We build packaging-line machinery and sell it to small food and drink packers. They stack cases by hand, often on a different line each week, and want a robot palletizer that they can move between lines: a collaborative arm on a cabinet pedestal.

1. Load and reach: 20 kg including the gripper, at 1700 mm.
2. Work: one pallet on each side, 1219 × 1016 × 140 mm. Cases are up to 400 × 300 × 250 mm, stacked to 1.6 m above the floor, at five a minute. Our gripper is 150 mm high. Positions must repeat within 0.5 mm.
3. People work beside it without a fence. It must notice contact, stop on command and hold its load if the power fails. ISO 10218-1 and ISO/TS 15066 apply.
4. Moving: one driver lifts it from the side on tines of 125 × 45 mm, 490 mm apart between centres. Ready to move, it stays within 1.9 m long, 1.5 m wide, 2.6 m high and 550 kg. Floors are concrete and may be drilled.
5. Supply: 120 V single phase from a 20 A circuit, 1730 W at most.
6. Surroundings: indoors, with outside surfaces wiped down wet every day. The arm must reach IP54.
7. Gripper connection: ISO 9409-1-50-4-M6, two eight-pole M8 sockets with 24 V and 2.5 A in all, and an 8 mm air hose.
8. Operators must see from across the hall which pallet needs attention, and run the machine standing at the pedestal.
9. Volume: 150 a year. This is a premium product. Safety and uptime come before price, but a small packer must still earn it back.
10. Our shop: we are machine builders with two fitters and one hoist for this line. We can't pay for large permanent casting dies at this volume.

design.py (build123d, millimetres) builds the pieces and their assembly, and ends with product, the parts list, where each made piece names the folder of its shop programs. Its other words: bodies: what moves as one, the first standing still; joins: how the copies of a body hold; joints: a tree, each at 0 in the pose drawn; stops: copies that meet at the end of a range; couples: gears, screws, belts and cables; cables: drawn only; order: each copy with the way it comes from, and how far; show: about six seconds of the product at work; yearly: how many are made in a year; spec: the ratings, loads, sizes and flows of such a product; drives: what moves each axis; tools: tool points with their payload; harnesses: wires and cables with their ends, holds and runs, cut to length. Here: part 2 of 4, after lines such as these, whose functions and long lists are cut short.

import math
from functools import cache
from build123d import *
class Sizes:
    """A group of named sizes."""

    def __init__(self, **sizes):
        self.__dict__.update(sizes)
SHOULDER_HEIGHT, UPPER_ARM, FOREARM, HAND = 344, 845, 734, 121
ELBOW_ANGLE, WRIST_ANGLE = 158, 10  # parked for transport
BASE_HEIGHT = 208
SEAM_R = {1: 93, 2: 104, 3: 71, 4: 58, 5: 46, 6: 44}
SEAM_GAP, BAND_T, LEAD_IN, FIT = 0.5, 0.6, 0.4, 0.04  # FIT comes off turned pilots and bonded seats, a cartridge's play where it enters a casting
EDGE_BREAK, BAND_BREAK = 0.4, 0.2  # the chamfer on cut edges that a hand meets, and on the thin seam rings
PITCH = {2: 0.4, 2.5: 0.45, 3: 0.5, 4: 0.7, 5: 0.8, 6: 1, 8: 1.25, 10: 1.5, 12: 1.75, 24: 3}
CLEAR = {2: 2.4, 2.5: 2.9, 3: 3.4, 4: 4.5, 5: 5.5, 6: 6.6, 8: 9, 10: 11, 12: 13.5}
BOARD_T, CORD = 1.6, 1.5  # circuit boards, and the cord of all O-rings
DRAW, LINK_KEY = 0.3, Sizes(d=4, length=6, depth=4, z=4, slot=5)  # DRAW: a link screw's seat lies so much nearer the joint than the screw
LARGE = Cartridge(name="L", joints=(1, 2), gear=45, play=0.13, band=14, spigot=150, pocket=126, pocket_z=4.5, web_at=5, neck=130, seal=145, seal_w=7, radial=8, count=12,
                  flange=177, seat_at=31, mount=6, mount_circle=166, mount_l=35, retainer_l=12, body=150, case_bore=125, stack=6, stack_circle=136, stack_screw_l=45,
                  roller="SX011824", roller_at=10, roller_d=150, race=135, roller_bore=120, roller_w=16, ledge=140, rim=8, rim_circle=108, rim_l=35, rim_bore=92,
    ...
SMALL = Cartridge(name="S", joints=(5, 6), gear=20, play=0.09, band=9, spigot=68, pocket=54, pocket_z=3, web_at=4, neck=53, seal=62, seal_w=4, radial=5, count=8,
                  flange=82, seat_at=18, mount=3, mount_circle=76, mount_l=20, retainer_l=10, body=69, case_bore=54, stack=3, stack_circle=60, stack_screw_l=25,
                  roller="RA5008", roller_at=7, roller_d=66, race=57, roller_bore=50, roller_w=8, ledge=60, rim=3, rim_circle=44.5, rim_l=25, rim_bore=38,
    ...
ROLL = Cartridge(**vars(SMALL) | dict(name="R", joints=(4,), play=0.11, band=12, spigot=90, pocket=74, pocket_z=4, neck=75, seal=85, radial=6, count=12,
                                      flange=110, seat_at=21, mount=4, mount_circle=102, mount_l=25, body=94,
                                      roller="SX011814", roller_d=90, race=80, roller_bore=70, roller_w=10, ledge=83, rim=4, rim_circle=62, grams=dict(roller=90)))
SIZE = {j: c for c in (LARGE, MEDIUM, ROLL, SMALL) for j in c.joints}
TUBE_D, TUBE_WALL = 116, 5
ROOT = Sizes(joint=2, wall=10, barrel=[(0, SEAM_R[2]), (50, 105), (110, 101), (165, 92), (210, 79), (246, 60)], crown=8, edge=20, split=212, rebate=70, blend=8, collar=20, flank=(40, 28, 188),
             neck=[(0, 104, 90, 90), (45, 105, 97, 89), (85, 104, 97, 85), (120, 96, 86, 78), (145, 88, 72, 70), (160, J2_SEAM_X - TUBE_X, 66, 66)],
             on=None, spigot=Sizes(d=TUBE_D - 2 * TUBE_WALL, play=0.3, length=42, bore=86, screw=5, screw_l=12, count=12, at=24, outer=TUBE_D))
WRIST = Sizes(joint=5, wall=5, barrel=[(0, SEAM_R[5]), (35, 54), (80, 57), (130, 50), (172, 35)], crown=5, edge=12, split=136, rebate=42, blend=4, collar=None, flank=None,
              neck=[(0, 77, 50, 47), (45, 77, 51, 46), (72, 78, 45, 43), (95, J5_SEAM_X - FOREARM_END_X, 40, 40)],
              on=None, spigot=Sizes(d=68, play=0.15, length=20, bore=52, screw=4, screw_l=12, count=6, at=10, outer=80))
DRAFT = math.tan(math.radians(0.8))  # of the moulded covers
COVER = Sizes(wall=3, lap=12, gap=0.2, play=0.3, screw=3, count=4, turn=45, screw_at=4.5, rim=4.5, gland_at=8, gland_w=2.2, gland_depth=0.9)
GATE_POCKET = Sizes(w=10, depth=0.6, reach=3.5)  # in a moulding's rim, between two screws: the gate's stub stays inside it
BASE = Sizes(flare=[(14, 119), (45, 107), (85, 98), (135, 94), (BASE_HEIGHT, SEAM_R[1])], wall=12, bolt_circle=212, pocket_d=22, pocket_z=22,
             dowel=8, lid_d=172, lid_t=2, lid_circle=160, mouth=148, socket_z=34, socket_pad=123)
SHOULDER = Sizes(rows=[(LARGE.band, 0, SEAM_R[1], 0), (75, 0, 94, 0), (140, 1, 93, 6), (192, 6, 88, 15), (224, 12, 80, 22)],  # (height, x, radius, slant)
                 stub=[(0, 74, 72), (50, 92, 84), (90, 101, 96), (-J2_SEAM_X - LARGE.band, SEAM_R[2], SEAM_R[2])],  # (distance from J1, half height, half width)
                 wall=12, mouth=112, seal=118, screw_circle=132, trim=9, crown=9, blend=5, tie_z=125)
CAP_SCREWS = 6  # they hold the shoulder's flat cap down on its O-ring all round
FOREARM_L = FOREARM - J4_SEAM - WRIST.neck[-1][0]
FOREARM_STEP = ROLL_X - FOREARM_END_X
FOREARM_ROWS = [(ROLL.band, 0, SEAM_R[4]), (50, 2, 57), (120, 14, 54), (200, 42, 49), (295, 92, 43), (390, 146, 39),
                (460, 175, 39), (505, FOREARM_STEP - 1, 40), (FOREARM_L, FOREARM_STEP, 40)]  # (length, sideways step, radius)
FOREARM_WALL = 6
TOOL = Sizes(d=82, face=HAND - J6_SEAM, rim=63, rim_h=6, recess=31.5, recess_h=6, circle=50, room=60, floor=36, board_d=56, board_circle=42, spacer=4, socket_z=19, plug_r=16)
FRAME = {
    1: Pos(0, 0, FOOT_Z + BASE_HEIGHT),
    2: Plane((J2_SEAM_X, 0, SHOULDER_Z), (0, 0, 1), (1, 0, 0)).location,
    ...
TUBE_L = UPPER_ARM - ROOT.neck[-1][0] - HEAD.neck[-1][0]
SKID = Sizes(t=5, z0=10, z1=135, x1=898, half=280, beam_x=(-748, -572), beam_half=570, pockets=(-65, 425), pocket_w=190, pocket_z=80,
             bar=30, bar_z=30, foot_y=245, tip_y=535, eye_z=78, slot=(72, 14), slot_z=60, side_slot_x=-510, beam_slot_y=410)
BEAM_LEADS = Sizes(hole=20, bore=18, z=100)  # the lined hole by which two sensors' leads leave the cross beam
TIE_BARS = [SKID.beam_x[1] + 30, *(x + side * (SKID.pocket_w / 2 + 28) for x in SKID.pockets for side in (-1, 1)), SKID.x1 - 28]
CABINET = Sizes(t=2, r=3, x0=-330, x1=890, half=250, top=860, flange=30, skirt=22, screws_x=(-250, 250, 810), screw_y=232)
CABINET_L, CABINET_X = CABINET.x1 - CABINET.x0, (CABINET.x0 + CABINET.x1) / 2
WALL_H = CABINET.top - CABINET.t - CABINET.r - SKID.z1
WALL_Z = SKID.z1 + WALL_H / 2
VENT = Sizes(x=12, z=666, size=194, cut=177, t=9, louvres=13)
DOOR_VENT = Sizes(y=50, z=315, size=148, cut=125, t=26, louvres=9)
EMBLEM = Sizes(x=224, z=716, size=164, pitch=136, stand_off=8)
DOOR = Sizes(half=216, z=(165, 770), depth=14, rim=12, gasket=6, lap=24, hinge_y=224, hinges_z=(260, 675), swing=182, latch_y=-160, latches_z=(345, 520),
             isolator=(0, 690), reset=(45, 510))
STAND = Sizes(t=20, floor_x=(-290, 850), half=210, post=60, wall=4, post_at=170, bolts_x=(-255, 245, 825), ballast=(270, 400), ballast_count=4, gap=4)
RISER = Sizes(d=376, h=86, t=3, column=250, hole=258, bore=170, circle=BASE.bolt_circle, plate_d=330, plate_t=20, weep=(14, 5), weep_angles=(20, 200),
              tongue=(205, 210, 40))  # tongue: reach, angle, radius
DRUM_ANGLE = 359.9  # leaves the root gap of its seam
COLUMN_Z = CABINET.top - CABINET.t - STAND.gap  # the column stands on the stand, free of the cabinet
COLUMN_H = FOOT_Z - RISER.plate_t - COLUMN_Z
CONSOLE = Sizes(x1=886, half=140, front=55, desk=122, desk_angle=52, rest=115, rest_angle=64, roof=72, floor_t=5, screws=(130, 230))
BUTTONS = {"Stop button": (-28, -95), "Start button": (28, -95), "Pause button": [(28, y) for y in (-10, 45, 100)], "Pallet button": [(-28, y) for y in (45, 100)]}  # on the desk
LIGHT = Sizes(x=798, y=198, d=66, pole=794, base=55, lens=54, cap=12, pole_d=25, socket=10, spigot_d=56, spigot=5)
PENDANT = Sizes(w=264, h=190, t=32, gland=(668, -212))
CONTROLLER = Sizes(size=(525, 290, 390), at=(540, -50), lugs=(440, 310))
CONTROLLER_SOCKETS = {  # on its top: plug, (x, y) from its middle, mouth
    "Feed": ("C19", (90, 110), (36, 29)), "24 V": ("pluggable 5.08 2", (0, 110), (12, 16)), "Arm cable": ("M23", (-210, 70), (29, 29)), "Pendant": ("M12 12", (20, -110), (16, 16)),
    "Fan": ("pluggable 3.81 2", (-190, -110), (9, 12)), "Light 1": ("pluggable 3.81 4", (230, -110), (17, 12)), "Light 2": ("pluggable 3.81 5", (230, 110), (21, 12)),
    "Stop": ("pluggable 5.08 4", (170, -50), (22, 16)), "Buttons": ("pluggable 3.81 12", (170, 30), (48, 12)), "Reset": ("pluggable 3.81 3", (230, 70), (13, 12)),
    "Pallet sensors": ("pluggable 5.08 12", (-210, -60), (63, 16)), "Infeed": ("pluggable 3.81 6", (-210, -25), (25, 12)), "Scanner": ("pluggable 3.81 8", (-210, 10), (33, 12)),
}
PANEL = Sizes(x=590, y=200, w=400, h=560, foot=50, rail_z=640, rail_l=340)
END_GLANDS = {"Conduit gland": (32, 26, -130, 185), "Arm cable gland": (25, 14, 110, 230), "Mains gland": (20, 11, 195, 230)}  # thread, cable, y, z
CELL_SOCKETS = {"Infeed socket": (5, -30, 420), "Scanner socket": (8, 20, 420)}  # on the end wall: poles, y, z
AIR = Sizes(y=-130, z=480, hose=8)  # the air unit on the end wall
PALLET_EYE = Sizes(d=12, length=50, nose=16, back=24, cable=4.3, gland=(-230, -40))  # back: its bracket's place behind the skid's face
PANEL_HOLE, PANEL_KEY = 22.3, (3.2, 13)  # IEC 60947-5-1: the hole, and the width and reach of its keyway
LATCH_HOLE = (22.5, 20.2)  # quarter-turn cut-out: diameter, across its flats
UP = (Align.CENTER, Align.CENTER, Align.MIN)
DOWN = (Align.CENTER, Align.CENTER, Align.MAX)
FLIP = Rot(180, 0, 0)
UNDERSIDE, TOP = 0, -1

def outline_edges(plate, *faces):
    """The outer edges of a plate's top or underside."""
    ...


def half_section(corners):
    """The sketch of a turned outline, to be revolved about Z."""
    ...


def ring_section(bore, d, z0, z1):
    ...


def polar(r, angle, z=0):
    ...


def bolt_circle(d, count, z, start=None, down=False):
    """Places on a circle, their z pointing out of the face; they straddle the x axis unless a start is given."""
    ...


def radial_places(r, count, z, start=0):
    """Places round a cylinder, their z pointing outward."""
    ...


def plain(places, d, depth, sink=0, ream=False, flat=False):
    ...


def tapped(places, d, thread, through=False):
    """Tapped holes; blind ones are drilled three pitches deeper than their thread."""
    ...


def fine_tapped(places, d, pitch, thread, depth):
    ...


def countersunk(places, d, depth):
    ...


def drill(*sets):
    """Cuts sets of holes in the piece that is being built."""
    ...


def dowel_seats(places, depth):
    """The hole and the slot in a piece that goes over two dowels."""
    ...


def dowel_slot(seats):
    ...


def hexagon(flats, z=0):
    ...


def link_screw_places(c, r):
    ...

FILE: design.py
# ================================================================ links
def nose_outline(joint):
    """The end of a link that slips over a joint's output flange; the seam ring lies on it."""
    c = SIZE[joint]
    return [(0, SEAM_GAP), (SEAM_R[joint] - BAND_T, SEAM_GAP), (SEAM_R[joint] - BAND_T, c.band), (0, c.band)]


def socket_outline(joint):
    """The bore in that end, and the cable way behind its shoulder."""
    c = SIZE[joint]
    r = c.spigot / 2
    return [(0, 0), (r, 0), (r, c.spigot_h), (r - 5, c.spigot_h), (r - 5, c.spigot_h + 10), (0, c.spigot_h + 10)]


def nose_holes(joint, frame=Location()):
    c, r = SIZE[joint], (TOOL.d / 2 if joint == 6 else SEAM_R[joint]) - BAND_T
    return tapped([frame * p for p in link_screw_places(c, r)], c.radial, r - c.spigot / 2 + 0.5, through=True)


def key_slot_end(joint):
    """The middle of the round end of the slot that clocks a link on its flange's pin, at the slot's floor."""
    return Pos(SIZE[joint].spigot / 2 + 1, 0, LINK_KEY.z + LINK_KEY.slot / 2)


def key_slot(joint):
    with BuildPart() as slot:
        with BuildSketch(key_slot_end(joint)), Locations((-LINK_KEY.slot / 2, 0)):
            SlotCenterToCenter(LINK_KEY.slot, LINK_KEY.slot)
        extrude(amount=-LINK_KEY.z - LINK_KEY.slot / 2)
    return slot.part


def mouth_outline(c):
    """The pilot, seat and bore that take a cartridge."""
    return [(0, 0), (c.flange / 2, 0), (c.flange / 2, -c.seat_at), (c.body / 2 + 0.5, -c.seat_at), (c.body / 2 + 0.5, -mouth_end(c) - 4), (0, -mouth_end(c) - 4)]


def mouth_end(c):
    return c.seat_at + 3 * c.mount + 3


def mouth_holes(c):
    return tapped(bolt_circle(c.mount_circle, c.count, -c.seat_at), c.mount, c.mount_l - c.seat_at + c.heads_at + 2 * PITCH[c.mount])


def turned(outline):
    with BuildPart() as body:
        revolve(half_section(outline), Axis.Z)
    return body.part


def neck_frame(h):
    """Where a housing's neck ends: the frame of the joint that carries it, or the root of its spigot."""
    height, depth = h.neck[-1][:2]
    if h.on:
        return FRAME[h.joint].inverse() * output_frame(h.on)
    return Pos(height, 0, -depth) * Rot(0, 90, 0)


def output_frame(joint):
    """The frame of a joint's output, turned as the arm is parked."""
    return FRAME[joint] * Rot(0, 0, {3: 180 - ELBOW_ANGLE, 5: -WRIST_ANGLE}.get(joint, 0))


def barrel_radius(h, depth):
    side = Edge.make_spline([(r, -d) for d, r in h.barrel])
    return side.find_intersection_points(Axis((0, -depth), (1, 0)))[0].X


def barrel(h, wall=0):
    """A housing's barrel with its cover, or the room that a wall leaves inside it."""
    depth, r = h.barrel[-1]
    with BuildPart() as body:
        with BuildSketch(Plane((0, 0, 0), (-1, 0, 0), (0, 1, 0))) as sketch:
            with BuildLine():
                Spline([(r - wall, -d) for d, r in h.barrel[:-1]] + [(r - 0.7 * wall, wall - depth)])
                TangentArc((0, wall - depth - h.crown), (r - 0.7 * wall, wall - depth), tangent=(1, 0))
                Polyline((0, wall - depth - h.crown), (0, 0), (h.barrel[0][1] - wall, 0))
            make_face()
            fillet(sketch.vertices().sort_by(Axis.Y)[1], h.edge - wall)
        revolve(axis=Axis.Z)
    return body.part


def neck(rows):
    with BuildPart() as body:
        for height, depth, long, wide in rows:
            with BuildSketch(Plane((height, 0, -depth), (0, 0, 1), (1, 0, 0))):
                Ellipse(long, min(wide, long))
        loft()
    return body.part


def crease(body):
    """The free-form edges along which two bodies have just met."""
    return body.edges(Select.NEW).filter_by(GeomType.BSPLINE)


def collar_seam(h):
    """A vee groove round the neck."""
    height = h.neck[-1][0] - h.collar
    box = section(neck(h.neck), Plane.YZ.offset(height), mode=Mode.PRIVATE).bounding_box()
    with BuildPart() as seam:
        for mode, rows in ((Mode.ADD, [(-2, 2), (2, 2)]), (Mode.SUBTRACT, [(-2, 3), (0, -1), (2, 3)])):
            for along, out in rows:
                with BuildSketch(Plane((height + along, 0, box.center().Z), (0, 0, 1), (1, 0, 0))):
                    Ellipse(box.size.Z / 2 + out, min(box.size.Y, box.size.Z) / 2 + out)
            loft(ruled=True, mode=mode)
    return seam.part


def flank_seam(body, height, start, end):
    """A shallow round groove along one side of a body."""
    rays = [Axis((height, 0, -start - (end - start) * k / 8), (0, 1, 0)) for k in range(9)]
    hits = [max(body.find_intersection_points(ray), key=lambda hit: hit[0].Y) for ray in rays]
    with BuildPart() as seam:
        with BuildLine() as path:
            Spline([at + normal * (2.6 if k in (0, 8) else 1.3) for k, (at, normal) in enumerate(hits)])
        with BuildSketch(path.line ^ 0):
            Circle(2.2)
        sweep()
    return seam.part


@cache
def housing_skin(h):
    with BuildPart() as skin:
        add(barrel(h))
        add(neck(h.neck))
        fillet(crease(skin), h.blend)
        if h.flank:
            seam = flank_seam(skin.part, *h.flank)
            add([seam, seam.mirror(Plane.XZ)], mode=Mode.SUBTRACT)
        if h.collar:
            add(collar_seam(h), mode=Mode.SUBTRACT)
        split(bisect_by=Plane.XY.offset(-h.split))
    return skin.part


@cache
def housing_room(h):
    """What the core leaves hollow: the room round the cartridge, and the cable way up the neck."""
    c, front = SIZE[h.joint], mouth_end(SIZE[h.joint])
    depths = [front + 6 + (h.split - front - 14) * k / 3 for k in range(4)]
    side = [(barrel_radius(h, d) - h.wall, -d) for d in depths]
    rim = h.rebate - COVER.rim
    top, middle = h.neck[-1][:2]
    way = SIZE[h.on].spigot / 2 - 4 if h.on else h.spigot.bore / 2 + 1
    rows = []
    for height, depth, long, wide in h.neck[:-1]:
        near, far = depth - long + 1.2 * h.wall, min(depth + long - 1.2 * h.wall, h.split - 12)
        near = max(near, front + 8) if height < h.barrel[0][1] else min(max(near, front), middle - way)
        rows.append((height, (near + far) / 2, (far - near) / 2, wide - h.wall - (height == 0) * 3))
    with BuildPart() as room:
        with BuildSketch(Plane((0, 0, 0), (-1, 0, 0), (0, 1, 0))) as sketch:
            with BuildLine():
                Spline(side)
                Polyline(side[-1], (rim - 3, 1 - h.split), (0, 1 - h.split), (0, 1 - front), (c.body / 2 - 3, 1 - front), side[0])
            make_face()
            fillet(sketch.edges().filter_by(GeomType.BSPLINE)[0].vertices(), 4)
        revolve(axis=Axis.Z)
        add(neck(rows + [(top - 7, middle, way, way)]))
    return room.part


def rebate_outline(h):
    """The cover sits on this, over the groove of its O-ring."""
    end, groove, floor = -h.split - COVER.lap, -h.split - COVER.gland_at, h.rebate - COVER.gland_depth
    return [(0, -h.split), (h.rebate, -h.split), (h.rebate, groove), (floor, groove), (floor, groove - COVER.gland_w), (h.rebate, groove - COVER.gland_w), (h.rebate, end), (0, end)]


def spigot_outline(s):
    return [(0, 0), ((s.d - s.play) / 2, 0), ((s.d - s.play) / 2, s.length), (0, s.length)]


def cover_holes(h):
    return tapped(radial_places(h.rebate, COVER.count, -h.split - COVER.screw_at, COVER.turn), COVER.screw, COVER.rim + 0.5, through=True)


def neck_holes(h):
    if h.on:
        return [nose_holes(h.on, neck_frame(h))]
    s = h.spigot
    return [tapped([neck_frame(h) * p for p in radial_places(s.d / 2, s.count, s.at)], s.screw, (s.d - s.bore) / 2 + 0.5, through=True)]


def make_housing(h):
    """A cast joint housing: a barrel round the cartridge, and a neck toward the link before or after it."""
    c = SIZE[h.joint]
    with BuildPart() as housing:
        add(housing_skin(h))
        revolve(half_section(rebate_outline(h)), Axis.Z)
        add(neck_frame(h) * turned(nose_outline(h.on) if h.on else spigot_outline(h.spigot)))
        add(housing_room(h), mode=Mode.SUBTRACT)
        revolve(half_section(mouth_outline(c)), Axis.Z, mode=Mode.SUBTRACT)
        if h.on:
            add([neck_frame(h) * cut for cut in (turned(socket_outline(h.on)), key_slot(h.on))], mode=Mode.SUBTRACT)
        else:
            drill(plain([neck_frame(h) * Pos(0, 0, h.spigot.length)], h.spigot.bore, h.spigot.length + 9))
        drill(plain([Pos(0, 0, -h.split - COVER.lap) * FLIP], 2 * (h.rebate - COVER.rim), COVER.lap + 5), mouth_holes(c), cover_holes(h), *neck_holes(h))
    return housing.part


def cover_screw_places(h):
    return radial_places(h.rebate + COVER.play + 1.5, COVER.count, -h.split - COVER.screw_at, COVER.turn)


def cover_screw_holes(h):
    return plain([p * Pos(0, 0, 0.1) for p in cover_screw_places(h)], CLEAR[COVER.screw], 2.5)


def screw_scallop():
    """The flat under a screw's head; it runs out over the dome, so that the mould needs no slide."""
    with BuildPart() as scallop:
        with BuildSketch():
            with BuildLine():
                arc = CenterArc((0, 0), COVER.screw + 0.2, 92, 176)
                Polyline(arc @ 1, (30, -4.3), (30, 4.3), arc @ 0)
            make_face()
        extrude(amount=10)
    return Rot(0, 0.6, 0) * scallop.part


def gate_pocket(r, z, side):
    """The pocket in a rim of radius r that lies at z; the dome rises along z (side 1) or against it."""
    with BuildPart() as pocket:
        with BuildSketch(Plane((r, 0, z), (1, 0, 0), (0, 0, side))):
            RectangleRounded(2 * GATE_POCKET.reach, GATE_POCKET.w, 1)
        extrude(amount=GATE_POCKET.depth, taper=20)
    return pocket.part


def cover_rim(h):
    """Radius, height and side of a cover's rim."""
    return barrel_radius(h, h.split + COVER.gap), -h.split - COVER.gap, -1


def cover_room(h):
    seat, depth = h.rebate + COVER.play, h.barrel[-1][0] + h.crown - h.split
    with BuildPart() as room:
        add(barrel(h, COVER.wall))
        Cylinder(seat + 1, h.split + COVER.lap + 0.3, align=DOWN)
        revolve(half_section([(0, -h.split), (seat, -h.split), (seat - depth * DRAFT, -h.split - depth), (0, -h.split - depth)]), Axis.Z, mode=Mode.INTERSECT)
    return room.part


def make_cover(h, drilled=True):
    with BuildPart() as cover:
        add(barrel(h))
        split(bisect_by=Plane.XY.offset(-h.split - COVER.gap), keep=Keep.BOTTOM)
        add(cover_room(h), mode=Mode.SUBTRACT)
        add([place * screw_scallop() for place in cover_screw_places(h)], mode=Mode.SUBTRACT)
        add(gate_pocket(*cover_rim(h)), mode=Mode.SUBTRACT)
        if drilled:
            drill(cover_screw_holes(h))
    return cover.part


def base_outline(z0=0):
    """The flared base, from its foot up."""
    with BuildSketch(Plane.XZ) as outline:
        with BuildLine():
            Spline([(r, z) for z, r in BASE.flare])
            Polyline((SEAM_R[1], BASE_HEIGHT), (0, BASE_HEIGHT), (0, z0), (BASE.flare[0][1] + 0.5 - z0 / 28, z0), BASE.flare[0][::-1])
        make_face()
    return outline.sketch


def base_room_outline():
    top, r = BASE_HEIGHT - mouth_end(LARGE), SEAM_R[1] - BASE.wall
    return [(0, 0), (BASE.mouth / 2, 0), (BASE.mouth / 2, 14), (r + 6, 20), (r + 2, 60), (r, top - 6), (LARGE.body / 2 - 3, top + 1), (0, top + 1)]


def base_socket_pad(z0=0):
    """The arched pad that carries the arm's socket."""
    with BuildPart() as pad:
        with BuildSketch(Plane.YZ.offset(SEAM_R[1])):
            with BuildLine():
                Polyline((-20, BASE.socket_z), (-20, z0), (20, z0), (20, BASE.socket_z))
                CenterArc((0, BASE.socket_z), 20, 0, 180)
            make_face()
        extrude(amount=BASE.socket_pad + 1 - SEAM_R[1])
        for side in (1, -1):
            split(bisect_by=Plane((BASE.socket_pad, 0, 0), z_dir=polar(1, side * 1.2)), keep=Keep.BOTTOM)  # draft
    return pad.part


def base_holes():
    socket = radial_places(BASE.socket_pad, 1, BASE.socket_z)
    mouth = mouth_holes(LARGE)
    return Sizes(pockets=plain(bolt_circle(BASE.bolt_circle, 4, 130), BASE.pocket_d, 130 - BASE.pocket_z, flat=True),
                 bolts=plain(bolt_circle(BASE.bolt_circle, 4, 0, down=True), CLEAR[12], BASE.pocket_z),
                 lid=tapped(bolt_circle(BASE.lid_circle, 4, BASE.lid_t + 2.5, down=True), 3, 5),
                 mouth=tapped([Pos(0, 0, BASE_HEIGHT) * p for p in mouth.places], mouth.tap, mouth.thread),
                 socket=fine_tapped(socket, 20, 1.5, 16, 42))


def base_dowel_seats():
    return dowel_seats(bolt_circle(BASE.bolt_circle, 2, 0, 90, down=True), 12)


def make_base():
    seats = base_dowel_seats()
    with BuildPart() as base:
        revolve(base_outline(), Axis.Z)
        add(base_socket_pad())
        revolve(half_section(base_room_outline()), Axis.Z, mode=Mode.SUBTRACT)
        add(Pos(0, 0, BASE_HEIGHT) * turned(mouth_outline(LARGE)), mode=Mode.SUBTRACT)
        Cylinder(BASE.lid_d / 2 + 0.5, BASE.lid_t + 2.5, align=UP, mode=Mode.SUBTRACT)  # recess for the lid
        drill(*vars(base_holes()).values(), seats.hole)
        extrude(dowel_slot(seats), -seats.depth, mode=Mode.SUBTRACT)
    return base.part


def make_base_lid():
    with BuildPart() as lid:
        Cylinder(BASE.lid_d / 2, BASE.lid_t, align=UP)
        with PolarLocations(BASE.lid_circle / 2, 4, 45):
            Hole(CLEAR[3] / 2)
    return lid.part


SHOULDER_TOP = Location((SHOULDER.rows[-1][1], 0, SHOULDER.rows[-1][0]), (0, SHOULDER.rows[-1][3], 0))
SHOULDER_J2 = FRAME[1].inverse() * FRAME[2]


@cache
def shoulder_body(wall=0):
    """The column with its slanted top and the stub that carries J2, or the room inside them."""
    rows, stub = SHOULDER.rows, SHOULDER.stub
    if wall:
        way = LARGE.spigot / 2 - 4 + wall
        rows = [(LARGE.spigot_h + 7, 0, way + 8, 0), *rows[1:-2], (rows[-1][0] - 13, rows[-1][1] - 5, rows[-1][2], rows[-1][3])]
        stub = [(0, 66, 66), (50, 86, 82), (stub[2][0], 97, 93), (stub[-1][0] - 8, 92, 92)]
    with BuildPart() as body:
        for z, x, r, slant in rows:
            with BuildSketch(Location((x, 0, z), (0, slant, 0))):
                Circle(r - wall)
        loft()
        for x, high, wide in stub:
            with BuildSketch(Plane((-x, 0, SHOULDER_HEIGHT - BASE_HEIGHT), (0, 0, 1), (1, 0, 0))):
                Ellipse(high - wall, wide - wall)
        loft()
        if not wall:
            fillet(crease(body), SHOULDER.blend)
    return body.part


def shoulder_cap_holes():
    return tapped([SHOULDER_TOP * p for p in bolt_circle(SHOULDER.screw_circle, CAP_SCREWS, 0)], 3, 7)


def make_shoulder():
    with BuildPart() as shoulder:
        add(shoulder_body())
        add(shoulder_body(SHOULDER.wall), mode=Mode.SUBTRACT)
        for joint, frame in ((1, Location()), (2, SHOULDER_J2)):
            add(frame * turned(nose_outline(joint)))
            add([frame * cut for cut in (turned(socket_outline(joint)), key_slot(joint))], mode=Mode.SUBTRACT)
            drill(nose_holes(joint, frame))
        drill(plain([SHOULDER_TOP], SHOULDER.mouth, 20), shoulder_cap_holes())
    return shoulder.part


def trim_ring_outline():
    """Its ledge carries the cap under the screws, and an O-ring inside their circle."""
    r, bore, gland, floor = SHOULDER.rows[-1][2], SHOULDER.seal / 2 - 1, SHOULDER.seal / 2 + CORD + 0.1, CAP_Z - 0.8 * CORD
    return [(bore, 0, LEAD_IN), (r, 0), (r, 2), (r - 5, SHOULDER.trim), (r - 8, SHOULDER.trim), (r - 8, CAP_Z), (gland, CAP_Z), (gland, floor), (bore, floor)]


def trim_ring_holes():
    return plain(bolt_circle(SHOULDER.screw_circle, CAP_SCREWS, CAP_Z), CLEAR[3], CAP_Z)


def make_trim_ring():
    with BuildPart() as ring:
        revolve(half_section(trim_ring_outline()), Axis.Z)
        drill(trim_ring_holes())
    return ring.part


CAP_R, CAP_Z = SHOULDER.rows[-1][2] - 8 - COVER.play, SHOULDER.trim - 3
CAP_RIM = (CAP_R, CAP_Z, 1)


def dome_section(r, edge, height):
    with BuildSketch(Plane.XZ) as section:
        with BuildLine():
            sides = Polyline((0, CAP_Z + height), (0, CAP_Z), (r, CAP_Z), (r - 0.1, CAP_Z + edge))
            TangentArc(sides @ 0, sides @ 1, tangent=(1, 0))
        make_face()
    return section.sketch


def shoulder_cap_room():
    with BuildPart() as room:
        revolve(dome_section(SHOULDER.seal / 2 - 0.5, 2, SHOULDER.crown - 3), Axis.Z)
    return room.part


def make_shoulder_cap():
    """A low dome that lies in the trim ring."""
    with BuildPart() as cap:
        revolve(dome_section(CAP_R, 3, SHOULDER.crown), Axis.Z)
        add([shoulder_cap_room(), gate_pocket(*CAP_RIM)], mode=Mode.SUBTRACT)
        drill(plain(bolt_circle(SHOULDER.screw_circle, CAP_SCREWS, CAP_Z + 2), CLEAR[3], 2), plain(bolt_circle(SHOULDER.screw_circle, CAP_SCREWS, CAP_Z + 8), 6.2, 6))
    return cap.part


def arm_tube_holes():
    s = ROOT.spigot
    return countersunk([p for z in (s.at, TUBE_L - s.at) for p in radial_places(TUBE_D / 2, s.count, z)], s.screw, TUBE_WALL + 0.5)


def make_arm_tube():
    with BuildPart() as tube:
        revolve(ring_section(TUBE_D - 2 * TUBE_WALL, TUBE_D, 0, TUBE_L), Axis.Z)
        drill(arm_tube_holes())  # under the hose straps
    return tube.part


FOREARM_END = Pos(FOREARM_STEP, 0, FOREARM_L)


@cache
def forearm_body(wall=0):
    """The forearm swings out so that the wrist's centre comes back onto the roll axis."""
    rows = FOREARM_ROWS
    if wall:
        rows = [(ROLL.spigot_h + 6, 0, rows[0][2] - 4), *rows[1:-2], (FOREARM_L - WRIST.spigot.length - 8, FOREARM_STEP - 1, WRIST.spigot.d / 2 + wall - 2)]
    with BuildPart() as body:
        for z, x, r in rows:
            with BuildSketch(Pos(x, 0, z)):
                Circle(r - wall)
        loft()
    return body.part


def forearm_end_holes():
    s = WRIST.spigot
    return countersunk([FOREARM_END * p for p in radial_places(s.outer / 2, s.count, -s.at)], s.screw, (s.outer - s.d) / 2 + 0.5)


def make_forearm():
    s = WRIST.spigot
    with BuildPart() as forearm:
        add(forearm_body())
        revolve(half_section(nose_outline(4)), Axis.Z)
        add(forearm_body(FOREARM_WALL), mode=Mode.SUBTRACT)
        revolve(half_section(socket_outline(4)), Axis.Z, mode=Mode.SUBTRACT)
        add(key_slot(4), mode=Mode.SUBTRACT)
        drill(plain([FOREARM_END], s.d, s.length + 1), plain([FOREARM_END], s.d - 8, s.length + 10), nose_holes(4), forearm_end_holes())
    return forearm.part


def tool_flange_outline():
    r, c = TOOL.d / 2, SMALL
    return [(0, TOOL.face - TOOL.recess_h), (TOOL.recess / 2, TOOL.face - TOOL.recess_h), (TOOL.recess / 2, TOOL.face, LEAD_IN), (TOOL.rim / 2 - 0.01, TOOL.face, LEAD_IN),
            (TOOL.rim / 2 - 0.01, TOOL.face - TOOL.rim_h), (r - 5, TOOL.face - TOOL.rim_h), (r, TOOL.face - TOOL.rim_h - 14), (r, c.band), (r - BAND_T, c.band),
            (r - BAND_T, SEAM_GAP), (c.spigot / 2, SEAM_GAP, LEAD_IN), (c.spigot / 2, c.spigot_h), (TOOL.room / 2, c.spigot_h), (TOOL.room / 2, TOOL.floor), (0, TOOL.floor)]


def tool_flange_holes():
    sockets = radial_places(TOOL.d / 2, 2, TOOL.socket_z, 90)
    return Sizes(tool=tapped(bolt_circle(TOOL.circle, 4, TOOL.face), 6, 7), pin=plain(bolt_circle(TOOL.circle, 1, TOOL.face, 0), 6, 7, ream=True),
                 board=tapped(bolt_circle(TOOL.board_circle, 2, TOOL.floor, 22.5, down=True), 2.5, 5), screws=nose_holes(6),
                 sockets=fine_tapped(sockets, 8, 1, 11.5, 11.5))


def make_tool_flange():
    with BuildPart() as flange:
        revolve(half_section(tool_flange_outline()), Axis.Z)
        add(key_slot(6), mode=Mode.SUBTRACT)
        drill(*vars(tool_flange_holes()).values())
    return flange.part


def tool_nets(socket):
    """The eight poles of a tool socket."""
    a, b, c = (3 * socket + k for k in (1, 2, 3))
    return [f"IN{a}", f"OUT{a}", f"OUT{b}", f"OUT{c}", "+24V", f"IN{c}", f"IN{b}", "GND"]


def make_tool_board():
    with BuildPart() as board:
        Cylinder(TOOL.board_d / 2, BOARD_T, align=UP)
        with PolarLocations(TOOL.board_circle / 2, 2, -22.5):
            Hole(2.7 / 2)
    return board.part


def seam_ring_sizes(joint):
    """Inner radius, width and angle of the strip that hides a joint's screw circle."""
    return (TOOL.d / 2 if joint == 6 else SEAM_R[joint]) - BAND_T + 0.03, SIZE[joint].band - SEAM_GAP - 0.2, 359.5


def make_seam_ring(joint):
    r, width, angle = seam_ring_sizes(joint)
    with BuildPart() as ring:
        revolve(half_section([(r, SEAM_GAP), (r + BAND_T, SEAM_GAP, BAND_BREAK), (r + BAND_T, SEAM_GAP + width, BAND_BREAK), (r, SEAM_GAP + width)]), Axis.Z, angle)
    return ring.part


def make_tool_socket():
    with BuildPart() as socket:
        extrude(hexagon(10), 3)
        Cylinder(4.5, 6, align=UP)
        Cylinder(4, 9, align=DOWN)
        drill(plain([Pos(0, 0, 6)], 7, 4))
    return socket.part


def make_arm_socket():
    with BuildPart() as socket:
        extrude(hexagon(26), 8)
        Cylinder(11.5, 20, align=UP)
        Cylinder(10, 12, align=DOWN)
    return socket.part


def make_tie_mount():
    with BuildPart() as mount, Locations((0, 0, 3)):
        Box(18, 8, 4)
        Box(5, 8, 2, mode=Mode.SUBTRACT)
    return mount.part


def make_tie_mount_pad():
    with BuildPart() as pad:
        Box(18, 8, 2)
    return pad.part


# ================================================================ pedestal: sheet metal
def sheet_form(length, width, t, r, span=None, **sides):
    """A folded sheet whose outer face, length x width, lies on z = 0. Its sides east, north, west and south may each fold up a flange (angle, outside length), span wide if given."""
    return Sizes(length=length, width=width, t=t, r=r, span=span, sides={{"east": 0, "north": 90, "west": 180, "south": 270}[k]: flange for k, flange in sides.items()})


def setback(form, angle):
    return (form.r + form.t) * math.tan(math.radians(angle / 2))


def flat_reach(form, side):
    """From the middle of the face to where it ends, or begins to bend, on that side."""
    return (form.width if side % 180 else form.length) / 2 - setback(form, form.sides.get(side % 360, (0, 0))[0])


def flange_span(form, side):
    """A flange stops one thickness short of a neighbouring bend."""
    if form.span:
        return [-form.span / 2, form.span / 2]
    return [way * (flat_reach(form, side + 90 * way) - form.t * ((side + 90 * way) % 360 in form.sides)) for way in (-1, 1)]


def folded(form):
    with BuildPart() as sheet:
        with BuildSketch():
            east, north, west, south = (flat_reach(form, side) for side in (0, 90, 180, 270))
            with Locations(((east - west) / 2, (north - south) / 2)):
                Rectangle(east + west, north + south)
        extrude(amount=form.t)
        for side, (angle, length) in form.sides.items():
            corner = Vector(flat_reach(form, side) + setback(form, angle), 0)
            low, high = flange_span(form, side)
            with BuildSketch(Plane(polar(high, side + 90), polar(1, side), polar(1, side - 90))):
                with BuildLine():
                    FilletPolyline((flat_reach(form, side) - 1, 0), corner, corner + polar(length, angle), radius=form.r + form.t)
                    offset(amount=form.t, side=Side.LEFT)
                make_face()
            extrude(amount=high - low)
    return sheet.part


def flange_rims(sheet):
    """The outer edge at the end of each upright flange."""
    return [max(end.edges().sort_by(SortBy.LENGTH)[-2:], key=lambda edge: edge.center().length) for end in sheet.faces().group_by()[-1]]


SKID_H = SKID.z1 - SKID.t - SKID.z0
BEAM_X, BEAM_W = sum(SKID.beam_x) / 2, SKID.beam_x[1] - SKID.beam_x[0]
STAND_BOLTS = [(x, side * STAND.post_at) for x in STAND.bolts_x for side in (-1, 1)]
SHELL_SCREWS = [Pos(x, side * CABINET.screw_y, SKID.z1) for x in CABINET.screws_x for side in (-1, 1)]
PLATE_ALIGN = (Align.CENTER, Align.MIN, Align.MIN)


def make_deck():
    with BuildPart() as deck:
        with BuildSketch():
            with Locations((BEAM_X, 0)):
                Rectangle(BEAM_W, 2 * SKID.beam_half)
                Rectangle(SKID.x1 - BEAM_X, 2 * SKID.half, align=(Align.MIN, Align.CENTER))
            with Locations(*STAND_BOLTS):
                Circle(CLEAR[12] / 2, mode=Mode.SUBTRACT)
            with Locations(*[(p.position.X, p.position.Y) for p in SHELL_SCREWS]):
                Circle(CLEAR[6] / 2, mode=Mode.SUBTRACT)
            with Locations(PALLET_EYE.gland):
                Circle(10.25, mode=Mode.SUBTRACT)
        extrude(amount=SKID.t)
        chamfer(outline_edges(deck, TOP), EDGE_BREAK)
    return deck.part


def make_skid_side(ground=True):
    """x and y of the plate are x and z of the skid."""
    with BuildPart() as side:
        with BuildSketch():
            with Locations((SKID.beam_x[1], SKID.z0)):
                Rectangle(SKID.x1 - SKID.beam_x[1], SKID_H, align=Align.MIN)
            with Locations(*[(x, 0) for x in SKID.pockets]):
                RectangleRounded(SKID.pocket_w, 2 * SKID.pocket_z, FORK_CHANNEL.r, mode=Mode.SUBTRACT)
            with Locations(*[(x, SKID.bar_z) for x in TIE_BARS]):
                Circle(CLEAR[8] / 2, mode=Mode.SUBTRACT)
            with Locations((SKID.side_slot_x, SKID.slot_z)):
                SlotOverall(*SKID.slot, mode=Mode.SUBTRACT)
        extrude(amount=SKID.t)
        if ground:
            slot = [edge for k in (TOP, UNDERSIDE) for edge in side.faces().sort_by()[k].inner_wires().sort_by(SortBy.LENGTH)[-1].edges()]
            chamfer(outline_edges(side, TOP, UNDERSIDE) + slot, EDGE_BREAK)
    return side.part


def make_skid_end():
    with BuildPart() as end:
        Box(2 * (SKID.half - SKID.t), SKID_H, SKID.t, align=PLATE_ALIGN)
    return end.part


def make_beam_back():
    with BuildPart() as back:
        Box(2 * (SKID.beam_half - SKID.t), SKID_H, SKID.t, align=PLATE_ALIGN)
    return back.part


def make_beam_front(ground=True):
    """It runs from cap to cap and takes the load of the sides out to the feet."""
    with BuildPart() as front:
        with BuildSketch():
            Rectangle(2 * (SKID.beam_half - SKID.t), SKID_H, align=(Align.CENTER, Align.MIN))
            with Locations(*[(side * SKID.beam_slot_y, SKID.slot_z - SKID.z0) for side in (-1, 1)]):
                SlotOverall(*SKID.slot, mode=Mode.SUBTRACT)
        extrude(amount=SKID.t)
        if ground:
            chamfer([edge for k in (TOP, UNDERSIDE) for slot in front.faces().sort_by()[k].inner_wires() for edge in slot.edges()], EDGE_BREAK)
        with Locations((0, BEAM_LEADS.z - SKID.z0)):
            Hole(BEAM_LEADS.hole / 2)
    return front.part


def make_beam_cap():
    with BuildPart() as cap:
        Box(BEAM_W, SKID_H, SKID.t, align=PLATE_ALIGN)
        with Locations((0, SKID.eye_z - SKID.z0)):
            Hole(13)
    return cap.part


CHANNEL_LEG = (90, SKID.pocket_z + SKID.t - SKID.z0)
FORK_CHANNEL = sheet_form(SKID.pocket_w + 2 * SKID.t, 2 * (SKID.half - SKID.t), SKID.t, 6.5, east=CHANNEL_LEG, west=CHANNEL_LEG)


def make_fork_channel():
    return folded(FORK_CHANNEL)


EYE_BRACKET = sheet_form(30, SKID.z1 - SKID.t - SKID.slot_z + 12, CABINET.t, CABINET.r, north=(90, 22))
EYE_HOLE_Y = 12 - EYE_BRACKET.width / 2


def make_sensor_bracket():
    with BuildPart() as bracket:
        add(folded(EYE_BRACKET))
        with Locations((0, EYE_HOLE_Y)):
            Hole(PALLET_EYE.d / 2 + 0.25)
    return bracket.part


def tie_bar_holes():
    ends = [Pos(0, side * (SKID.half - SKID.t), 0) * Rot(-90 * side, 0, 0) for side in (-1, 1)]
    return [tapped(ends, 8, 18), tapped([Pos(0, side * SKID.foot_y, SKID.bar / 2) for side in (-1, 1)], 12, SKID.bar, through=True)]


def make_tie_bar():
    with BuildPart() as bar:
        Box(SKID.bar, 2 * (SKID.half - SKID.t), SKID.bar)
        drill(*tie_bar_holes())
    return bar.part


def foot_bar_holes():
    return [tapped([Pos(0, 0, SKID.bar / 4)], 12, SKID.bar / 2, through=True)]


def make_foot_bar():
    with BuildPart() as bar:
        Box(BEAM_W - 2 * SKID.t, 2 * SKID.bar, SKID.bar / 2)
        drill(*foot_bar_holes())
    return bar.part


FLOOR_Z = SKID.z1 + STAND.t
POST_L = COLUMN_Z - STAND.t - FLOOR_Z


def floor_plate_holes():
    (x, y), (along, across) = CONTROLLER.at, CONTROLLER.lugs
    return Sizes(bolts=plain([Pos(x, y, STAND.t) for x, y in STAND_BOLTS], CLEAR[12], STAND.t),
                 ballast=tapped([Pos(0, side * 120, STAND.t) for side in (-1, 1)], 12, STAND.t, through=True),
                 controller=tapped([Pos(x + i * along / 2, y + k * across / 2, STAND.t) for i in (-1, 1) for k in (-1, 1)], 6, 12),
                 panel=tapped([Pos(PANEL.x + side * 150, PANEL.y - 30, STAND.t) for side in (-1, 1)], 6, 12))


def make_floor_plate():
    with BuildPart() as plate:
        with BuildSketch():
            with Locations((sum(STAND.floor_x) / 2, 0)):
                RectangleRounded(STAND.floor_x[1] - STAND.floor_x[0], 2 * STAND.half + 10, 10)
            with Locations(PALLET_EYE.gland):
                Circle(25, mode=Mode.SUBTRACT)
        extrude(amount=STAND.t)
        drill(*vars(floor_plate_holes()).values())
    return plate.part


def make_post():
    with BuildPart() as post:
        with BuildSketch():
            RectangleRounded(STAND.post, STAND.post, 2 * STAND.wall)
            offset(amount=-STAND.wall, mode=Mode.SUBTRACT)
        extrude(amount=POST_L)
        drill(post_vent())
    return post.part


def post_vent():
    return plain(radial_places(STAND.post / 2, 1, 40), 5, STAND.wall + 0.5)


def column_dowels(z, down=False):
    return plain(bolt_circle(RISER.circle, 2, z, 0, down), BASE.dowel, 10.5, ream=True)


def column_dowel_seats():
    """In the undersides of the column and of the mounting plate."""
    holes = column_dowels(0, down=True)
    return dowel_seats(holes.places, holes.depth)


def arm_plate_holes():
    return [tapped(bolt_circle(RISER.circle, 8, STAND.t), 12, STAND.t, through=True), column_dowels(STAND.t)]


def make_arm_plate():
    with BuildPart() as plate:
        with BuildSketch():
            RectangleRounded(2 * STAND.half, 2 * STAND.half, 10)
        extrude(amount=STAND.t)
        drill(*arm_plate_holes())
    return plate.part


def ballast_plate_holes():
    return plain(floor_plate_holes().ballast.places, CLEAR[12], STAND.t)


def make_ballast_plate():
    with BuildPart() as plate:
        with BuildSketch():
            RectangleRounded(*STAND.ballast, 10)
        extrude(amount=STAND.t)
        drill(ballast_plate_holes())
    return plate.part


RETURN, SKIRT = (90, CABINET.flange), (90, CABINET.skirt)
CABINET_SIDE = sheet_form(CABINET_L, WALL_H, CABINET.t, CABINET.r, east=RETURN, west=RETURN, south=RETURN)
CABINET_TOP = sheet_form(CABINET_L + 2 * CABINET.t + 0.1, 2 * (CABINET.half + CABINET.t) + 0.1, CABINET.t, CABINET.r, east=SKIRT, west=SKIRT, north=SKIRT, south=SKIRT)
SIDE_FRAME = {side: Plane((CABINET_X, side * CABINET.half, WALL_Z), (side, 0, 0), (0, -side, 0)).location for side in (-1, 1)}
TOP_FRAME = Pos(CABINET_X, 0, CABINET.top) * FLIP

EMBLEM_FRAME = Plane((EMBLEM.x, -CABINET.half, EMBLEM.z), (1, 0, 0), (0, -1, 0)).location
EMBLEM_SCREWS = [EMBLEM_FRAME * p for p in GridLocations(EMBLEM.pitch, EMBLEM.pitch, 2, 2).local_locations]


def cabinet_side_holes(side):
    return plain([SIDE_FRAME[side].inverse() * p * Pos(0, 0, CABINET.t) for p in SHELL_SCREWS if p.position.Y * side > 0], 7.5, CABINET.t + 0.5)


def make_cabinet_side(side):
    """side -1 is the one with the emblem."""
    into = SIDE_FRAME[side].inverse()
    with BuildPart() as wall:
        add(folded(CABINET_SIDE))
        with Locations((into * Pos(VENT.x, side * CABINET.half, VENT.z)).position):
            Box(VENT.cut, VENT.cut, 2 * CABINET.t, mode=Mode.SUBTRACT)
        drill(cabinet_side_holes(side))
        if side < 0:
            drill(plain([into * p for p in EMBLEM_SCREWS], CLEAR[8], CABINET.t))
    return wall.part


# Both ends have a foot between those of the sides
CABINET_END = sheet_form(2 * (CABINET.half - CABINET.t - CABINET.r - 1), WALL_H, CABINET.t, CABINET.r, 2 * (CABINET.half - CABINET.flange), south=RETURN)


def make_cabinet_end():
    holes = [(thread, y, z) for thread, _, y, z in END_GLANDS.values()] + [(16, y, z) for _, y, z in CELL_SOCKETS.values()] + [(16, AIR.y, AIR.z)]
    with BuildPart() as end:
        add(folded(CABINET_END))
        for thread, y, z in holes:
            with Locations((y, z - WALL_Z)):
                Hole(thread / 2 + 0.25, CABINET.t)
    return end.part


DOOR_H, DOOR_Z = DOOR.z[1] - DOOR.z[0], sum(DOOR.z) / 2
DOOR_RIM = (90, DOOR.rim)
DOOR_PAN = sheet_form(2 * DOOR.half, DOOR_H, CABINET.t, CABINET.r, north=DOOR_RIM, south=DOOR_RIM, east=DOOR_RIM, west=DOOR_RIM)
DOOR_X = CABINET.x1 + DOOR.depth


def make_door_frame():
    with BuildPart() as frame:
        add(folded(CABINET_END))
        with BuildSketch(), Locations((0, DOOR_Z - WALL_Z)):
            RectangleRounded(2 * (DOOR.half - DOOR.lap), DOOR_H - 2 * DOOR.lap, 10)
        extrude(amount=CABINET.t, mode=Mode.SUBTRACT)
    return frame.part


def two_flats(d, flats):
    with BuildSketch() as outline:
        Circle(d / 2)
        Rectangle(2 * d, flats, mode=Mode.INTERSECT)
    return outline.sketch


def make_door():
    with BuildPart() as door:
        add(folded(DOOR_PAN))  # its corners are welded shut, so that the rim meets the gasket all round
        with BuildSketch():
            isolator, reset, *latches = [(-y, z - DOOR_Z) for y, z in (DOOR.isolator, DOOR.reset, *((DOOR.latch_y, z) for z in DOOR.latches_z))]
            with Locations(*latches):
                add(two_flats(*LATCH_HOLE))
            with Locations(isolator, reset):
                Circle(PANEL_HOLE / 2)
            with Locations(isolator):
                Rectangle(*PANEL_KEY, align=(Align.CENTER, Align.MIN))
            with Locations((-DOOR_VENT.y, DOOR_VENT.z - DOOR_Z)):
                Rectangle(DOOR_VENT.cut, DOOR_VENT.cut)
        extrude(amount=CABINET.t, mode=Mode.SUBTRACT)
    return door.part


DRIP_LIP = sheet_form(24, 2 * DOOR.half, CABINET.t, CABINET.r, east=(70, 38))


def make_drip_lip():
    with BuildPart() as lip:
        add(folded(DRIP_LIP))
        along = lip.edges().filter_by(Axis.Y)
        ends = [edge for end in lip.faces().filter_by(Axis.Y) for edge in end.edges().sort_by(SortBy.LENGTH)[2:]]
        chamfer([*along.sort_by()[-2:], along.group_by(Axis.X)[0].sort_by()[-1], *ends], EDGE_BREAK)
    return lip.part


DESK_FOOT = Vector(CONSOLE.x1, CONSOLE.front)
DESK_HEAD = DESK_FOOT + polar(CONSOLE.desk, 180 - CONSOLE.desk_angle)
REST_HEAD = DESK_HEAD + polar(CONSOLE.rest, 180 - CONSOLE.rest_angle)
CONSOLE_X0 = REST_HEAD.X - CONSOLE.roof
CONSOLE_X = (CONSOLE_X0 + CONSOLE.x1) / 2
CONSOLE_WRAP = sheet_form(CONSOLE.desk, 2 * (CONSOLE.half - CABINET.t), CABINET.t, CABINET.r, west=(90 - CONSOLE.desk_angle, CONSOLE.front))
CONSOLE_HOOD = sheet_form(CONSOLE.roof, 2 * (CONSOLE.half - CABINET.t), CABINET.t, CABINET.r, east=(90, REST_HEAD.Y), west=(CONSOLE.rest_angle, CONSOLE.rest))
CONSOLE_SCREWS = GridLocations(*CONSOLE.screws, 2, 2).local_locations
CRADLE = sheet_form(CONSOLE.rest + 20, 200, CABINET.t, CABINET.r, east=(90, PENDANT.t + 5))


def on_slope(foot, angle, along):
    """A frame on a slope of the console: x up the slope, z into the console."""
    at, up = foot + polar(along, 180 - angle), polar(1, 180 - angle)
    return Plane((at.X, 0, CABINET.top + at.Y), (up.X, 0, up.Y), (-up.Y, 0, up.X)).location


def button_spots():
    return [(name, spot) for name, spots in BUTTONS.items() for spot in (spots if isinstance(spots, list) else [spots])]


def make_console_desk():
    with BuildPart() as desk:
        add(folded(CONSOLE_WRAP))
        with Locations(*[spot for _, spot in button_spots()]):
            Hole(PANEL_HOLE / 2, CABINET.t)
    return desk.part


def make_console_hood():
    return folded(CONSOLE_HOOD)


def make_console_cheek():
    with BuildPart() as cheek:
        with BuildSketch() as outline:
            Polygon((CONSOLE.x1, 0), DESK_FOOT, DESK_HEAD, REST_HEAD, (CONSOLE_X0, REST_HEAD.Y), (CONSOLE_X0, 0), align=None)
            fillet(outline.vertices().filter_by_position(Axis.Y, 1, 999), CABINET.r + CABINET.t)
        extrude(amount=CABINET.t)
    return cheek.part


def console_floor_holes():
    return tapped([Pos(0, 0, CONSOLE.floor_t) * p for p in CONSOLE_SCREWS], 5, CONSOLE.floor_t, through=True)


def make_console_floor():
    with BuildPart() as floor:
        with BuildSketch():
            Rectangle(round(CONSOLE.x1 - CONSOLE_X0 - 2 * CABINET.t - 0.3, 1), 2 * (CONSOLE.half - CABINET.t))
            RectangleRounded(CONSOLE.screws[0] - 24, CONSOLE.screws[1], 10, mode=Mode.SUBTRACT)
        extrude(amount=CONSOLE.floor_t)
        drill(console_floor_holes())
    return floor.part


def make_pendant_cradle():
    return folded(CRADLE)


def make_cabinet_top():
    with BuildPart() as top:
        add(folded(CABINET_TOP))
        chamfer(flange_rims(top), EDGE_BREAK)
        with BuildSketch(TOP_FRAME.inverse() * Pos(0, 0, CABINET.top)):
            Circle(RISER.hole / 2)
            with Locations((LIGHT.x, LIGHT.y), (LIGHT.x, -LIGHT.y)):
                Circle(PANEL_HOLE / 2)
            with Locations(PENDANT.gland):
                Circle(6.25)
            with Locations((CONSOLE_X, 0)):
                RectangleRounded(CONSOLE.screws[0] - 24, CONSOLE.screws[1], 10)
                with Locations(*CONSOLE_SCREWS):
                    Circle(CLEAR[5] / 2)
        extrude(amount=-CABINET.t, mode=Mode.SUBTRACT)
    return top.part


def make_emblem_plate():
    with BuildPart() as plate:
        with BuildSketch():
            RectangleRounded(EMBLEM.size, EMBLEM.size, 10)
            with GridLocations(EMBLEM.pitch, EMBLEM.pitch, 2, 2):
                Circle(CLEAR[8] / 2, mode=Mode.SUBTRACT)
        extrude(amount=CABINET.t)
    return plate.part


ELECTRICAL_PANEL = sheet_form(PANEL.w, PANEL.h, CABINET.t, CABINET.r, south=(90, PANEL.foot), east=SKIRT, west=SKIRT)
PANEL_FRAME = Plane((PANEL.x, PANEL.y, FLOOR_Z + PANEL.h / 2), (1, 0, 0), (0, -1, 0)).location
RAIL_FRAME = Plane((PANEL.x, PANEL.y - CABINET.t, PANEL.rail_z), (1, 0, 0), (0, -1, 0)).location
RAIL_SCREWS = [Pos(side * (PANEL.rail_l / 2 - 10), 0, 0) for side in (-1, 1)]


def electrical_panel_holes():
    return plain([PANEL_FRAME.inverse() * Pos(0, 0, SKID.z1 + CABINET.t) * p for p in floor_plate_holes().panel.places], 7.5, CABINET.t + 0.5)


def make_electrical_panel():
    with BuildPart() as panel:
        add(folded(ELECTRICAL_PANEL))
        drill(electrical_panel_holes(), plain([PANEL_FRAME.inverse() * RAIL_FRAME * p for p in RAIL_SCREWS], CLEAR[5], CABINET.t))
    return panel.part


# ================================================================ pedestal: riser
def make_riser_drum():
    with BuildPart() as drum:
        revolve(ring_section(RISER.d - 2 * RISER.t, RISER.d, 0, RISER.h - RISER.t), Axis.Z, DRUM_ANGLE)
        for angle in RISER.weep_angles:
            with PolarLocations(RISER.d / 2, 1, angle):
                Box(4 * RISER.t, *RISER.weep, align=UP, mode=Mode.SUBTRACT)  # they drain the drum
    return drum.part


def make_riser_lid():
    with BuildPart() as lid:
        Cylinder(RISER.d / 2, RISER.t, align=UP)
        Hole(RISER.hole / 2)
        chamfer(outline_edges(lid, TOP), EDGE_BREAK)
    return lid.part


def make_column_seal():
    """An edge profile that grips the sheet, with a lip that bears on the column."""
    lip, edge, t = RISER.column / 2 - 0.3, RISER.hole / 2, CABINET.t / 2
    return turned([(edge - 1.5, -3), (edge + 5, -3), (edge + 5, -t), (edge, -t), (edge, t), (edge + 5, t), (edge + 5, 3, 1), (edge, 3), (lip, 6), (lip, 4), (edge - 1.5, 1.5)])


def riser_column_outline():
    return [(RISER.bore / 2, 0), (RISER.column / 2, 0, 1), (RISER.column / 2, COLUMN_H, 1), (RISER.bore / 2, COLUMN_H)]


def riser_column_holes():
    return [plain(bolt_circle(RISER.circle, 8, COLUMN_H), CLEAR[12], COLUMN_H), column_dowels(COLUMN_H)]


def make_riser_column():
    seats = column_dowel_seats()
    with BuildPart() as column:
        revolve(half_section(riser_column_outline()), Axis.Z)
        drill(*riser_column_holes(), seats.hole)
        extrude(dowel_slot(seats), -seats.depth, mode=Mode.SUBTRACT)
    return column.part


def mounting_plate_holes():
    places = bolt_circle(RISER.circle, 8, RISER.plate_t)
    return Sizes(screws=plain(places, CLEAR[12], RISER.plate_t), heads=plain(places, 20, 12.5, flat=True),
                 arm=tapped(bolt_circle(BASE.bolt_circle, 4, RISER.plate_t), 12, RISER.plate_t, through=True),
                 dowels=plain(bolt_circle(BASE.bolt_circle, 2, RISER.plate_t, 90), BASE.dowel, 10, ream=True))


def make_mounting_plate():
    reach, angle, r = RISER.tongue
    big = RISER.plate_d / 2
    spread = math.degrees(math.acos((big - r) / reach))
    tip, seats = polar(reach, angle), column_dowel_seats()
    with BuildPart() as plate:
        with BuildSketch():
            with BuildLine():
                back = ThreePointArc(polar(big, angle + spread), polar(-big, angle), polar(big, angle - spread))
                tongue = ThreePointArc(tip + polar(r, angle - spread), tip + polar(r, angle), tip + polar(r, angle + spread))
                Line(back @ 1, tongue @ 0)
                Line(tongue @ 1, back @ 0)
            make_face()
        extrude(amount=RISER.plate_t)
        chamfer(outline_edges(plate, TOP, UNDERSIDE), EDGE_BREAK)
        drill(*vars(mounting_plate_holes()).values(), seats.hole)
        extrude(dowel_slot(seats), -seats.depth, mode=Mode.SUBTRACT)
    return plate.part


# ================================================================ pedestal: bought parts; panel devices stand on z = 0 with their neck below
def make_levelling_foot():
    """A spanner reaches its hexagon under the skid's edge. Its lug is turned in for transport, and out and anchored for work: a braking stop asks more than the weight restores."""
    with BuildPart() as foot:
        with BuildSketch():
            SlotCenterPoint((30, 0), (0, 0), 40)
            with Locations((60, 0)):
                Circle(CLEAR[12] / 2, mode=Mode.SUBTRACT)
        extrude(amount=4)
        extrude(hexagon(17, 4), 5)
        Cylinder(6, 60, align=UP)
    return foot.part


def make_pallet_sensor():
    e = PALLET_EYE
    return turned([(0, e.nose), (e.d / 2, e.nose, 0.5), (e.d / 2, e.nose - e.length, 1.5), (0, e.nose - e.length)])


def make_cell_socket():
    with BuildPart() as socket:
        extrude(hexagon(19), 4)
        Cylinder(7.5, 15, align=UP)
        Cylinder(8, 10, align=DOWN)
    return socket.part


def make_air_unit():
    """Shut-off valve with the inlet, and filter regulator with knob, gauge and bowl."""
    with BuildPart() as unit:
        Cylinder(8, 16, align=DOWN)
        extrude(hexagon(19), 6)
        with Locations((-20, 0, 6)):
            Box(80, 40, 40, align=UP)
        with Locations((0, 0, 46)):
            Cylinder(15, 10, align=UP)
        with Locations(Location((0, 0, 26), (90, 0, 0))):
            Cylinder(17, 90, align=UP)
            Cylinder(14, 55, align=DOWN)
            with Locations((-40, 0)):
                Cylinder(14, 38, align=DOWN)
        with Locations(Location((-60, 0, 26), (0, -90, 0))):
            Cylinder(6, 22, align=UP)
    return unit.part


def make_shoulder_screw():
    with BuildPart() as stud:
        revolve(half_section([(0, -10), (3, -10), (3, 0), (4, 0), (4, 3.2), (6.5, 3.2, 0.8), (6.5, 8.7), (0, 8.7)]), Axis.Z)
        extrude(hexagon(4, 8.7), -3, mode=Mode.SUBTRACT)
    return stud.part


def make_lifting_eye():
    """DIN 580 M24."""
    with BuildPart() as eye:
        Cone(25, 19, 12, align=UP)
        with Locations(Location((0, 0, 45), (90, 0, 0))):
            Torus(34.5, 10)
        Cylinder(12, 36, align=DOWN)
    return eye.part


def make_dowel(d, length):
    return turned([(0, 0), (d / 2, 0, d / 10), (d / 2, length, d / 10), (0, length)])


def make_grille(vent):
    """A louvred filter grille that snaps into its cut-out."""
    inside = vent.cut - 0.6
    with BuildPart() as grille:
        with BuildSketch():
            RectangleRounded(vent.size, vent.size, 8)
        extrude(amount=vent.t)
        fillet(grille.edges().group_by(Axis.Z)[-1], 4)
        Box(inside, inside, 16, align=DOWN)
        with Locations((0, 0, vent.t - 4)):
            Box(inside - 4, inside - 4, vent.t + 12, align=DOWN, mode=Mode.SUBTRACT)
        with Locations(*[Location((0, 12.5 * (k - vent.louvres // 2), vent.t - 2), (35, 0, 0)) for k in range(vent.louvres)]):
            Box(inside - 26, 4, 14, mode=Mode.SUBTRACT)
        for side in (1, -1):
            with BuildSketch(Plane((0, 0, 0), (side, 0, 0), (0, -side, 0))):
                Polygon((inside / 2, -CABINET.t - 0.1), (inside / 2, -8), (inside / 2 + 0.9, -CABINET.t - 0.1), align=None)
            extrude(amount=20, both=True)
    return grille.part


def make_fan():
    inside = VENT.cut - 0.6
    with BuildPart() as fan:
        with Locations((0, 0, -16)):
            Box(inside, inside, 4, align=DOWN)
            Box(120, 120, 42, align=DOWN)
            Cylinder(57, 42, align=DOWN, mode=Mode.SUBTRACT)
            Cylinder(24, 42, align=DOWN)
        with Locations((0, 0, -38)), PolarLocations(40, 7), Locations(Rot(50, 0, 0)):
            Box(37, 26, 1.5)
    return fan.part


def make_button(d, height):
    return turned([(0, height), (d / 2 - 3, height, 1), (d / 2 - 3, height - 3), (d / 2, height - 3, 1), (d / 2, 0), (11, 0), (11, -14), (9.5, -14), (9.5, -30), (0, -30)])


def make_stop_button():
    return turned([(0, 32), (14, 31), (20, 27), (20, 19), (11, 16), (11, 10), (15, 10), (15, 0), (11, 0), (11, -14), (9.5, -14), (9.5, -30), (0, -30)])


def make_isolator_plate():
    with BuildPart() as plate:
        with BuildSketch():
            RectangleRounded(66, 66, 6)
        extrude(amount=6)
        Cone(32, 29, 34, align=UP)
        Cylinder(11, 14, align=DOWN)
        Box(PANEL_KEY[0] - 0.4, PANEL_KEY[1] - 0.4, 1.8, align=(Align.CENTER, Align.MIN, Align.MAX))
    return plate.part


def make_isolator_handle():
    with BuildPart() as handle:
        with Locations((0, 0, 34)):
            Cylinder(22, 6, align=UP)
        with BuildSketch(Plane.XY.offset(34)):
            SlotOverall(50, 14, rotation=90)
        extrude(amount=22)
    return handle.part


def make_isolator_switch():
    with BuildPart() as switch, Locations((0, 0, -14)):
        Box(46, 60, 44, align=DOWN)
    return switch.part


def make_latch_housing():
    with BuildPart() as housing:
        revolve(half_section([(0, 9), (14, 9, 3), (14, 0), (0, 0)]), Axis.Z)
        extrude(two_flats(22, 19.9), -16)
        Hole(5.05)
    return housing.part


def make_latch_cam():
    """The spindle, and the cam that turns behind the door frame."""
    behind = DOOR.depth + 2 * CABINET.t
    with BuildPart() as cam:
        for depth, inset in ((0, 7), (3, 0), (5, 0)):  # the ramp draws the door onto its gasket
            with BuildSketch(Plane.XY.offset(-behind - depth)), Locations((-18, 0)):
                SlotOverall(56 - 2 * inset, 20 - 2 * inset)
        loft(ruled=True)
        with Locations((0, 0, 9)):
            Cylinder(5, behind + 13, align=DOWN)
            Box(2, 10, 4, align=DOWN, mode=Mode.SUBTRACT)
    return cam.part


def make_hinge_pin():
    """The cabinet's half of a weld-on hinge."""
    with BuildPart() as half:
        Cylinder(7, 40, align=DOWN)
        with Locations((-4, 3, 0)):
            Box(8, 6, 40, align=DOWN)
        Cylinder(3.95, 28, align=UP)
    return half.part


def make_hinge_socket():
    with BuildPart() as half:
        Cylinder(7, 40, align=UP)
        with Locations((-2, -4, 1)):
            Box(6, 8, 39, align=UP)
        Cylinder(4, 30, align=UP, mode=Mode.SUBTRACT)
    return half.part


def make_door_gasket():
    with BuildPart() as gasket:
        with BuildSketch():
            Rectangle(2 * DOOR.half + 6, DOOR_H + 6)
            offset(amount=-12, mode=Mode.SUBTRACT)
        extrude(amount=DOOR.gasket)  # the door's rim squeezes it by a third
    return gasket.part


def make_gland(thread, cable):
    with BuildPart() as gland:
        extrude(hexagon(thread + 4), 5)
        revolve(half_section([(0, -10), (thread / 2, -10), (thread / 2, 7), (thread / 2 + 2, 7), (thread / 2 + 2, thread + 6, 3), (0, thread + 6)]), Axis.Z)
        Hole(cable / 2)
    return gland.part


def make_light_foot():
    return turned([(5, 14 - LIGHT.socket), (LIGHT.pole_d / 2, 14 - LIGHT.socket), (LIGHT.pole_d / 2, 14), (16, 14), (20, 8), (35, 6), (35, 0), (11, 0), (11, -14), (5, -14)])


def light_step(z):
    """From the rim inward: each tier of the light nests in the next."""
    return [(LIGHT.spigot_d / 2, z), (LIGHT.spigot_d / 2, z + LIGHT.spigot), (0, z + LIGHT.spigot)]


def make_light_base():
    return turned([(0, LIGHT.socket), (LIGHT.pole_d / 2, LIGHT.socket), (LIGHT.pole_d / 2, 0), (LIGHT.d / 2, 0, 6), (LIGHT.d / 2, LIGHT.base), *light_step(LIGHT.base)])


def make_light_lens():
    return turned([*light_step(0)[::-1], (LIGHT.d / 2, 0, 1.5), (LIGHT.d / 2, LIGHT.lens, 1.5), *light_step(LIGHT.lens)])


def make_light_cap():
    return turned([*light_step(0)[::-1], (LIGHT.d / 2, 0), (LIGHT.d / 2, LIGHT.cap, 4), (0, LIGHT.cap)])


def make_pendant():
    with BuildPart() as pendant:
        with BuildSketch():
            RectangleRounded(PENDANT.h, PENDANT.w, 18)
        extrude(amount=PENDANT.t)
        fillet(pendant.edges().filter_by(Axis.Z, reverse=True), 6)
        with Locations((12, 0, PENDANT.t)):
            Box(136, 218, 2, mode=Mode.SUBTRACT)  # the screen
    return pendant.part


def make_pendant_stop():
    return turned([(0, 0), (9, 0), (9, 8), (14, 10), (14, 20, 3), (0, 20)])


def make_controller():
    with BuildPart() as controller:
        Box(*CONTROLLER.size, align=UP)
        fillet(controller.edges().filter_by(Axis.Z), 8)
        with GridLocations(*CONTROLLER.lugs, 2, 2):
            Box(40, 20, 3, align=UP)
            Hole(CLEAR[6] / 2, 3)
        with Locations((-CONTROLLER.lugs[0] / 2, 0)), GridLocations(1, CONTROLLER.lugs[1], 1, 2):  # the far lugs are forks that slide under two studs
            Box(10, 8.4, 3, align=UP, mode=Mode.SUBTRACT)
            with Locations((-12.5, 0)):
                Box(15, 20, 3, align=UP, mode=Mode.SUBTRACT)
        with Locations((0, -CONTROLLER.size[1] / 2, 240)), GridLocations(16, 1, 12, 1):
            Box(6, 4, 160, mode=Mode.SUBTRACT)
        for plug, at, mouth in CONTROLLER_SOCKETS.values():
            with BuildSketch(Pos(*at, CONTROLLER.size[2])):
                Circle(mouth[0] / 2) if plug.startswith("M") else Rectangle(*mouth)
                offset(amount=-2.5, mode=Mode.SUBTRACT)
        extrude(amount=-18, mode=Mode.SUBTRACT)
    return controller.part


def make_earth_stud():
    return turned([(0, 0), (5, 0), (5, 1), (2.5, 1), (2.5, 10), (0, 10)])
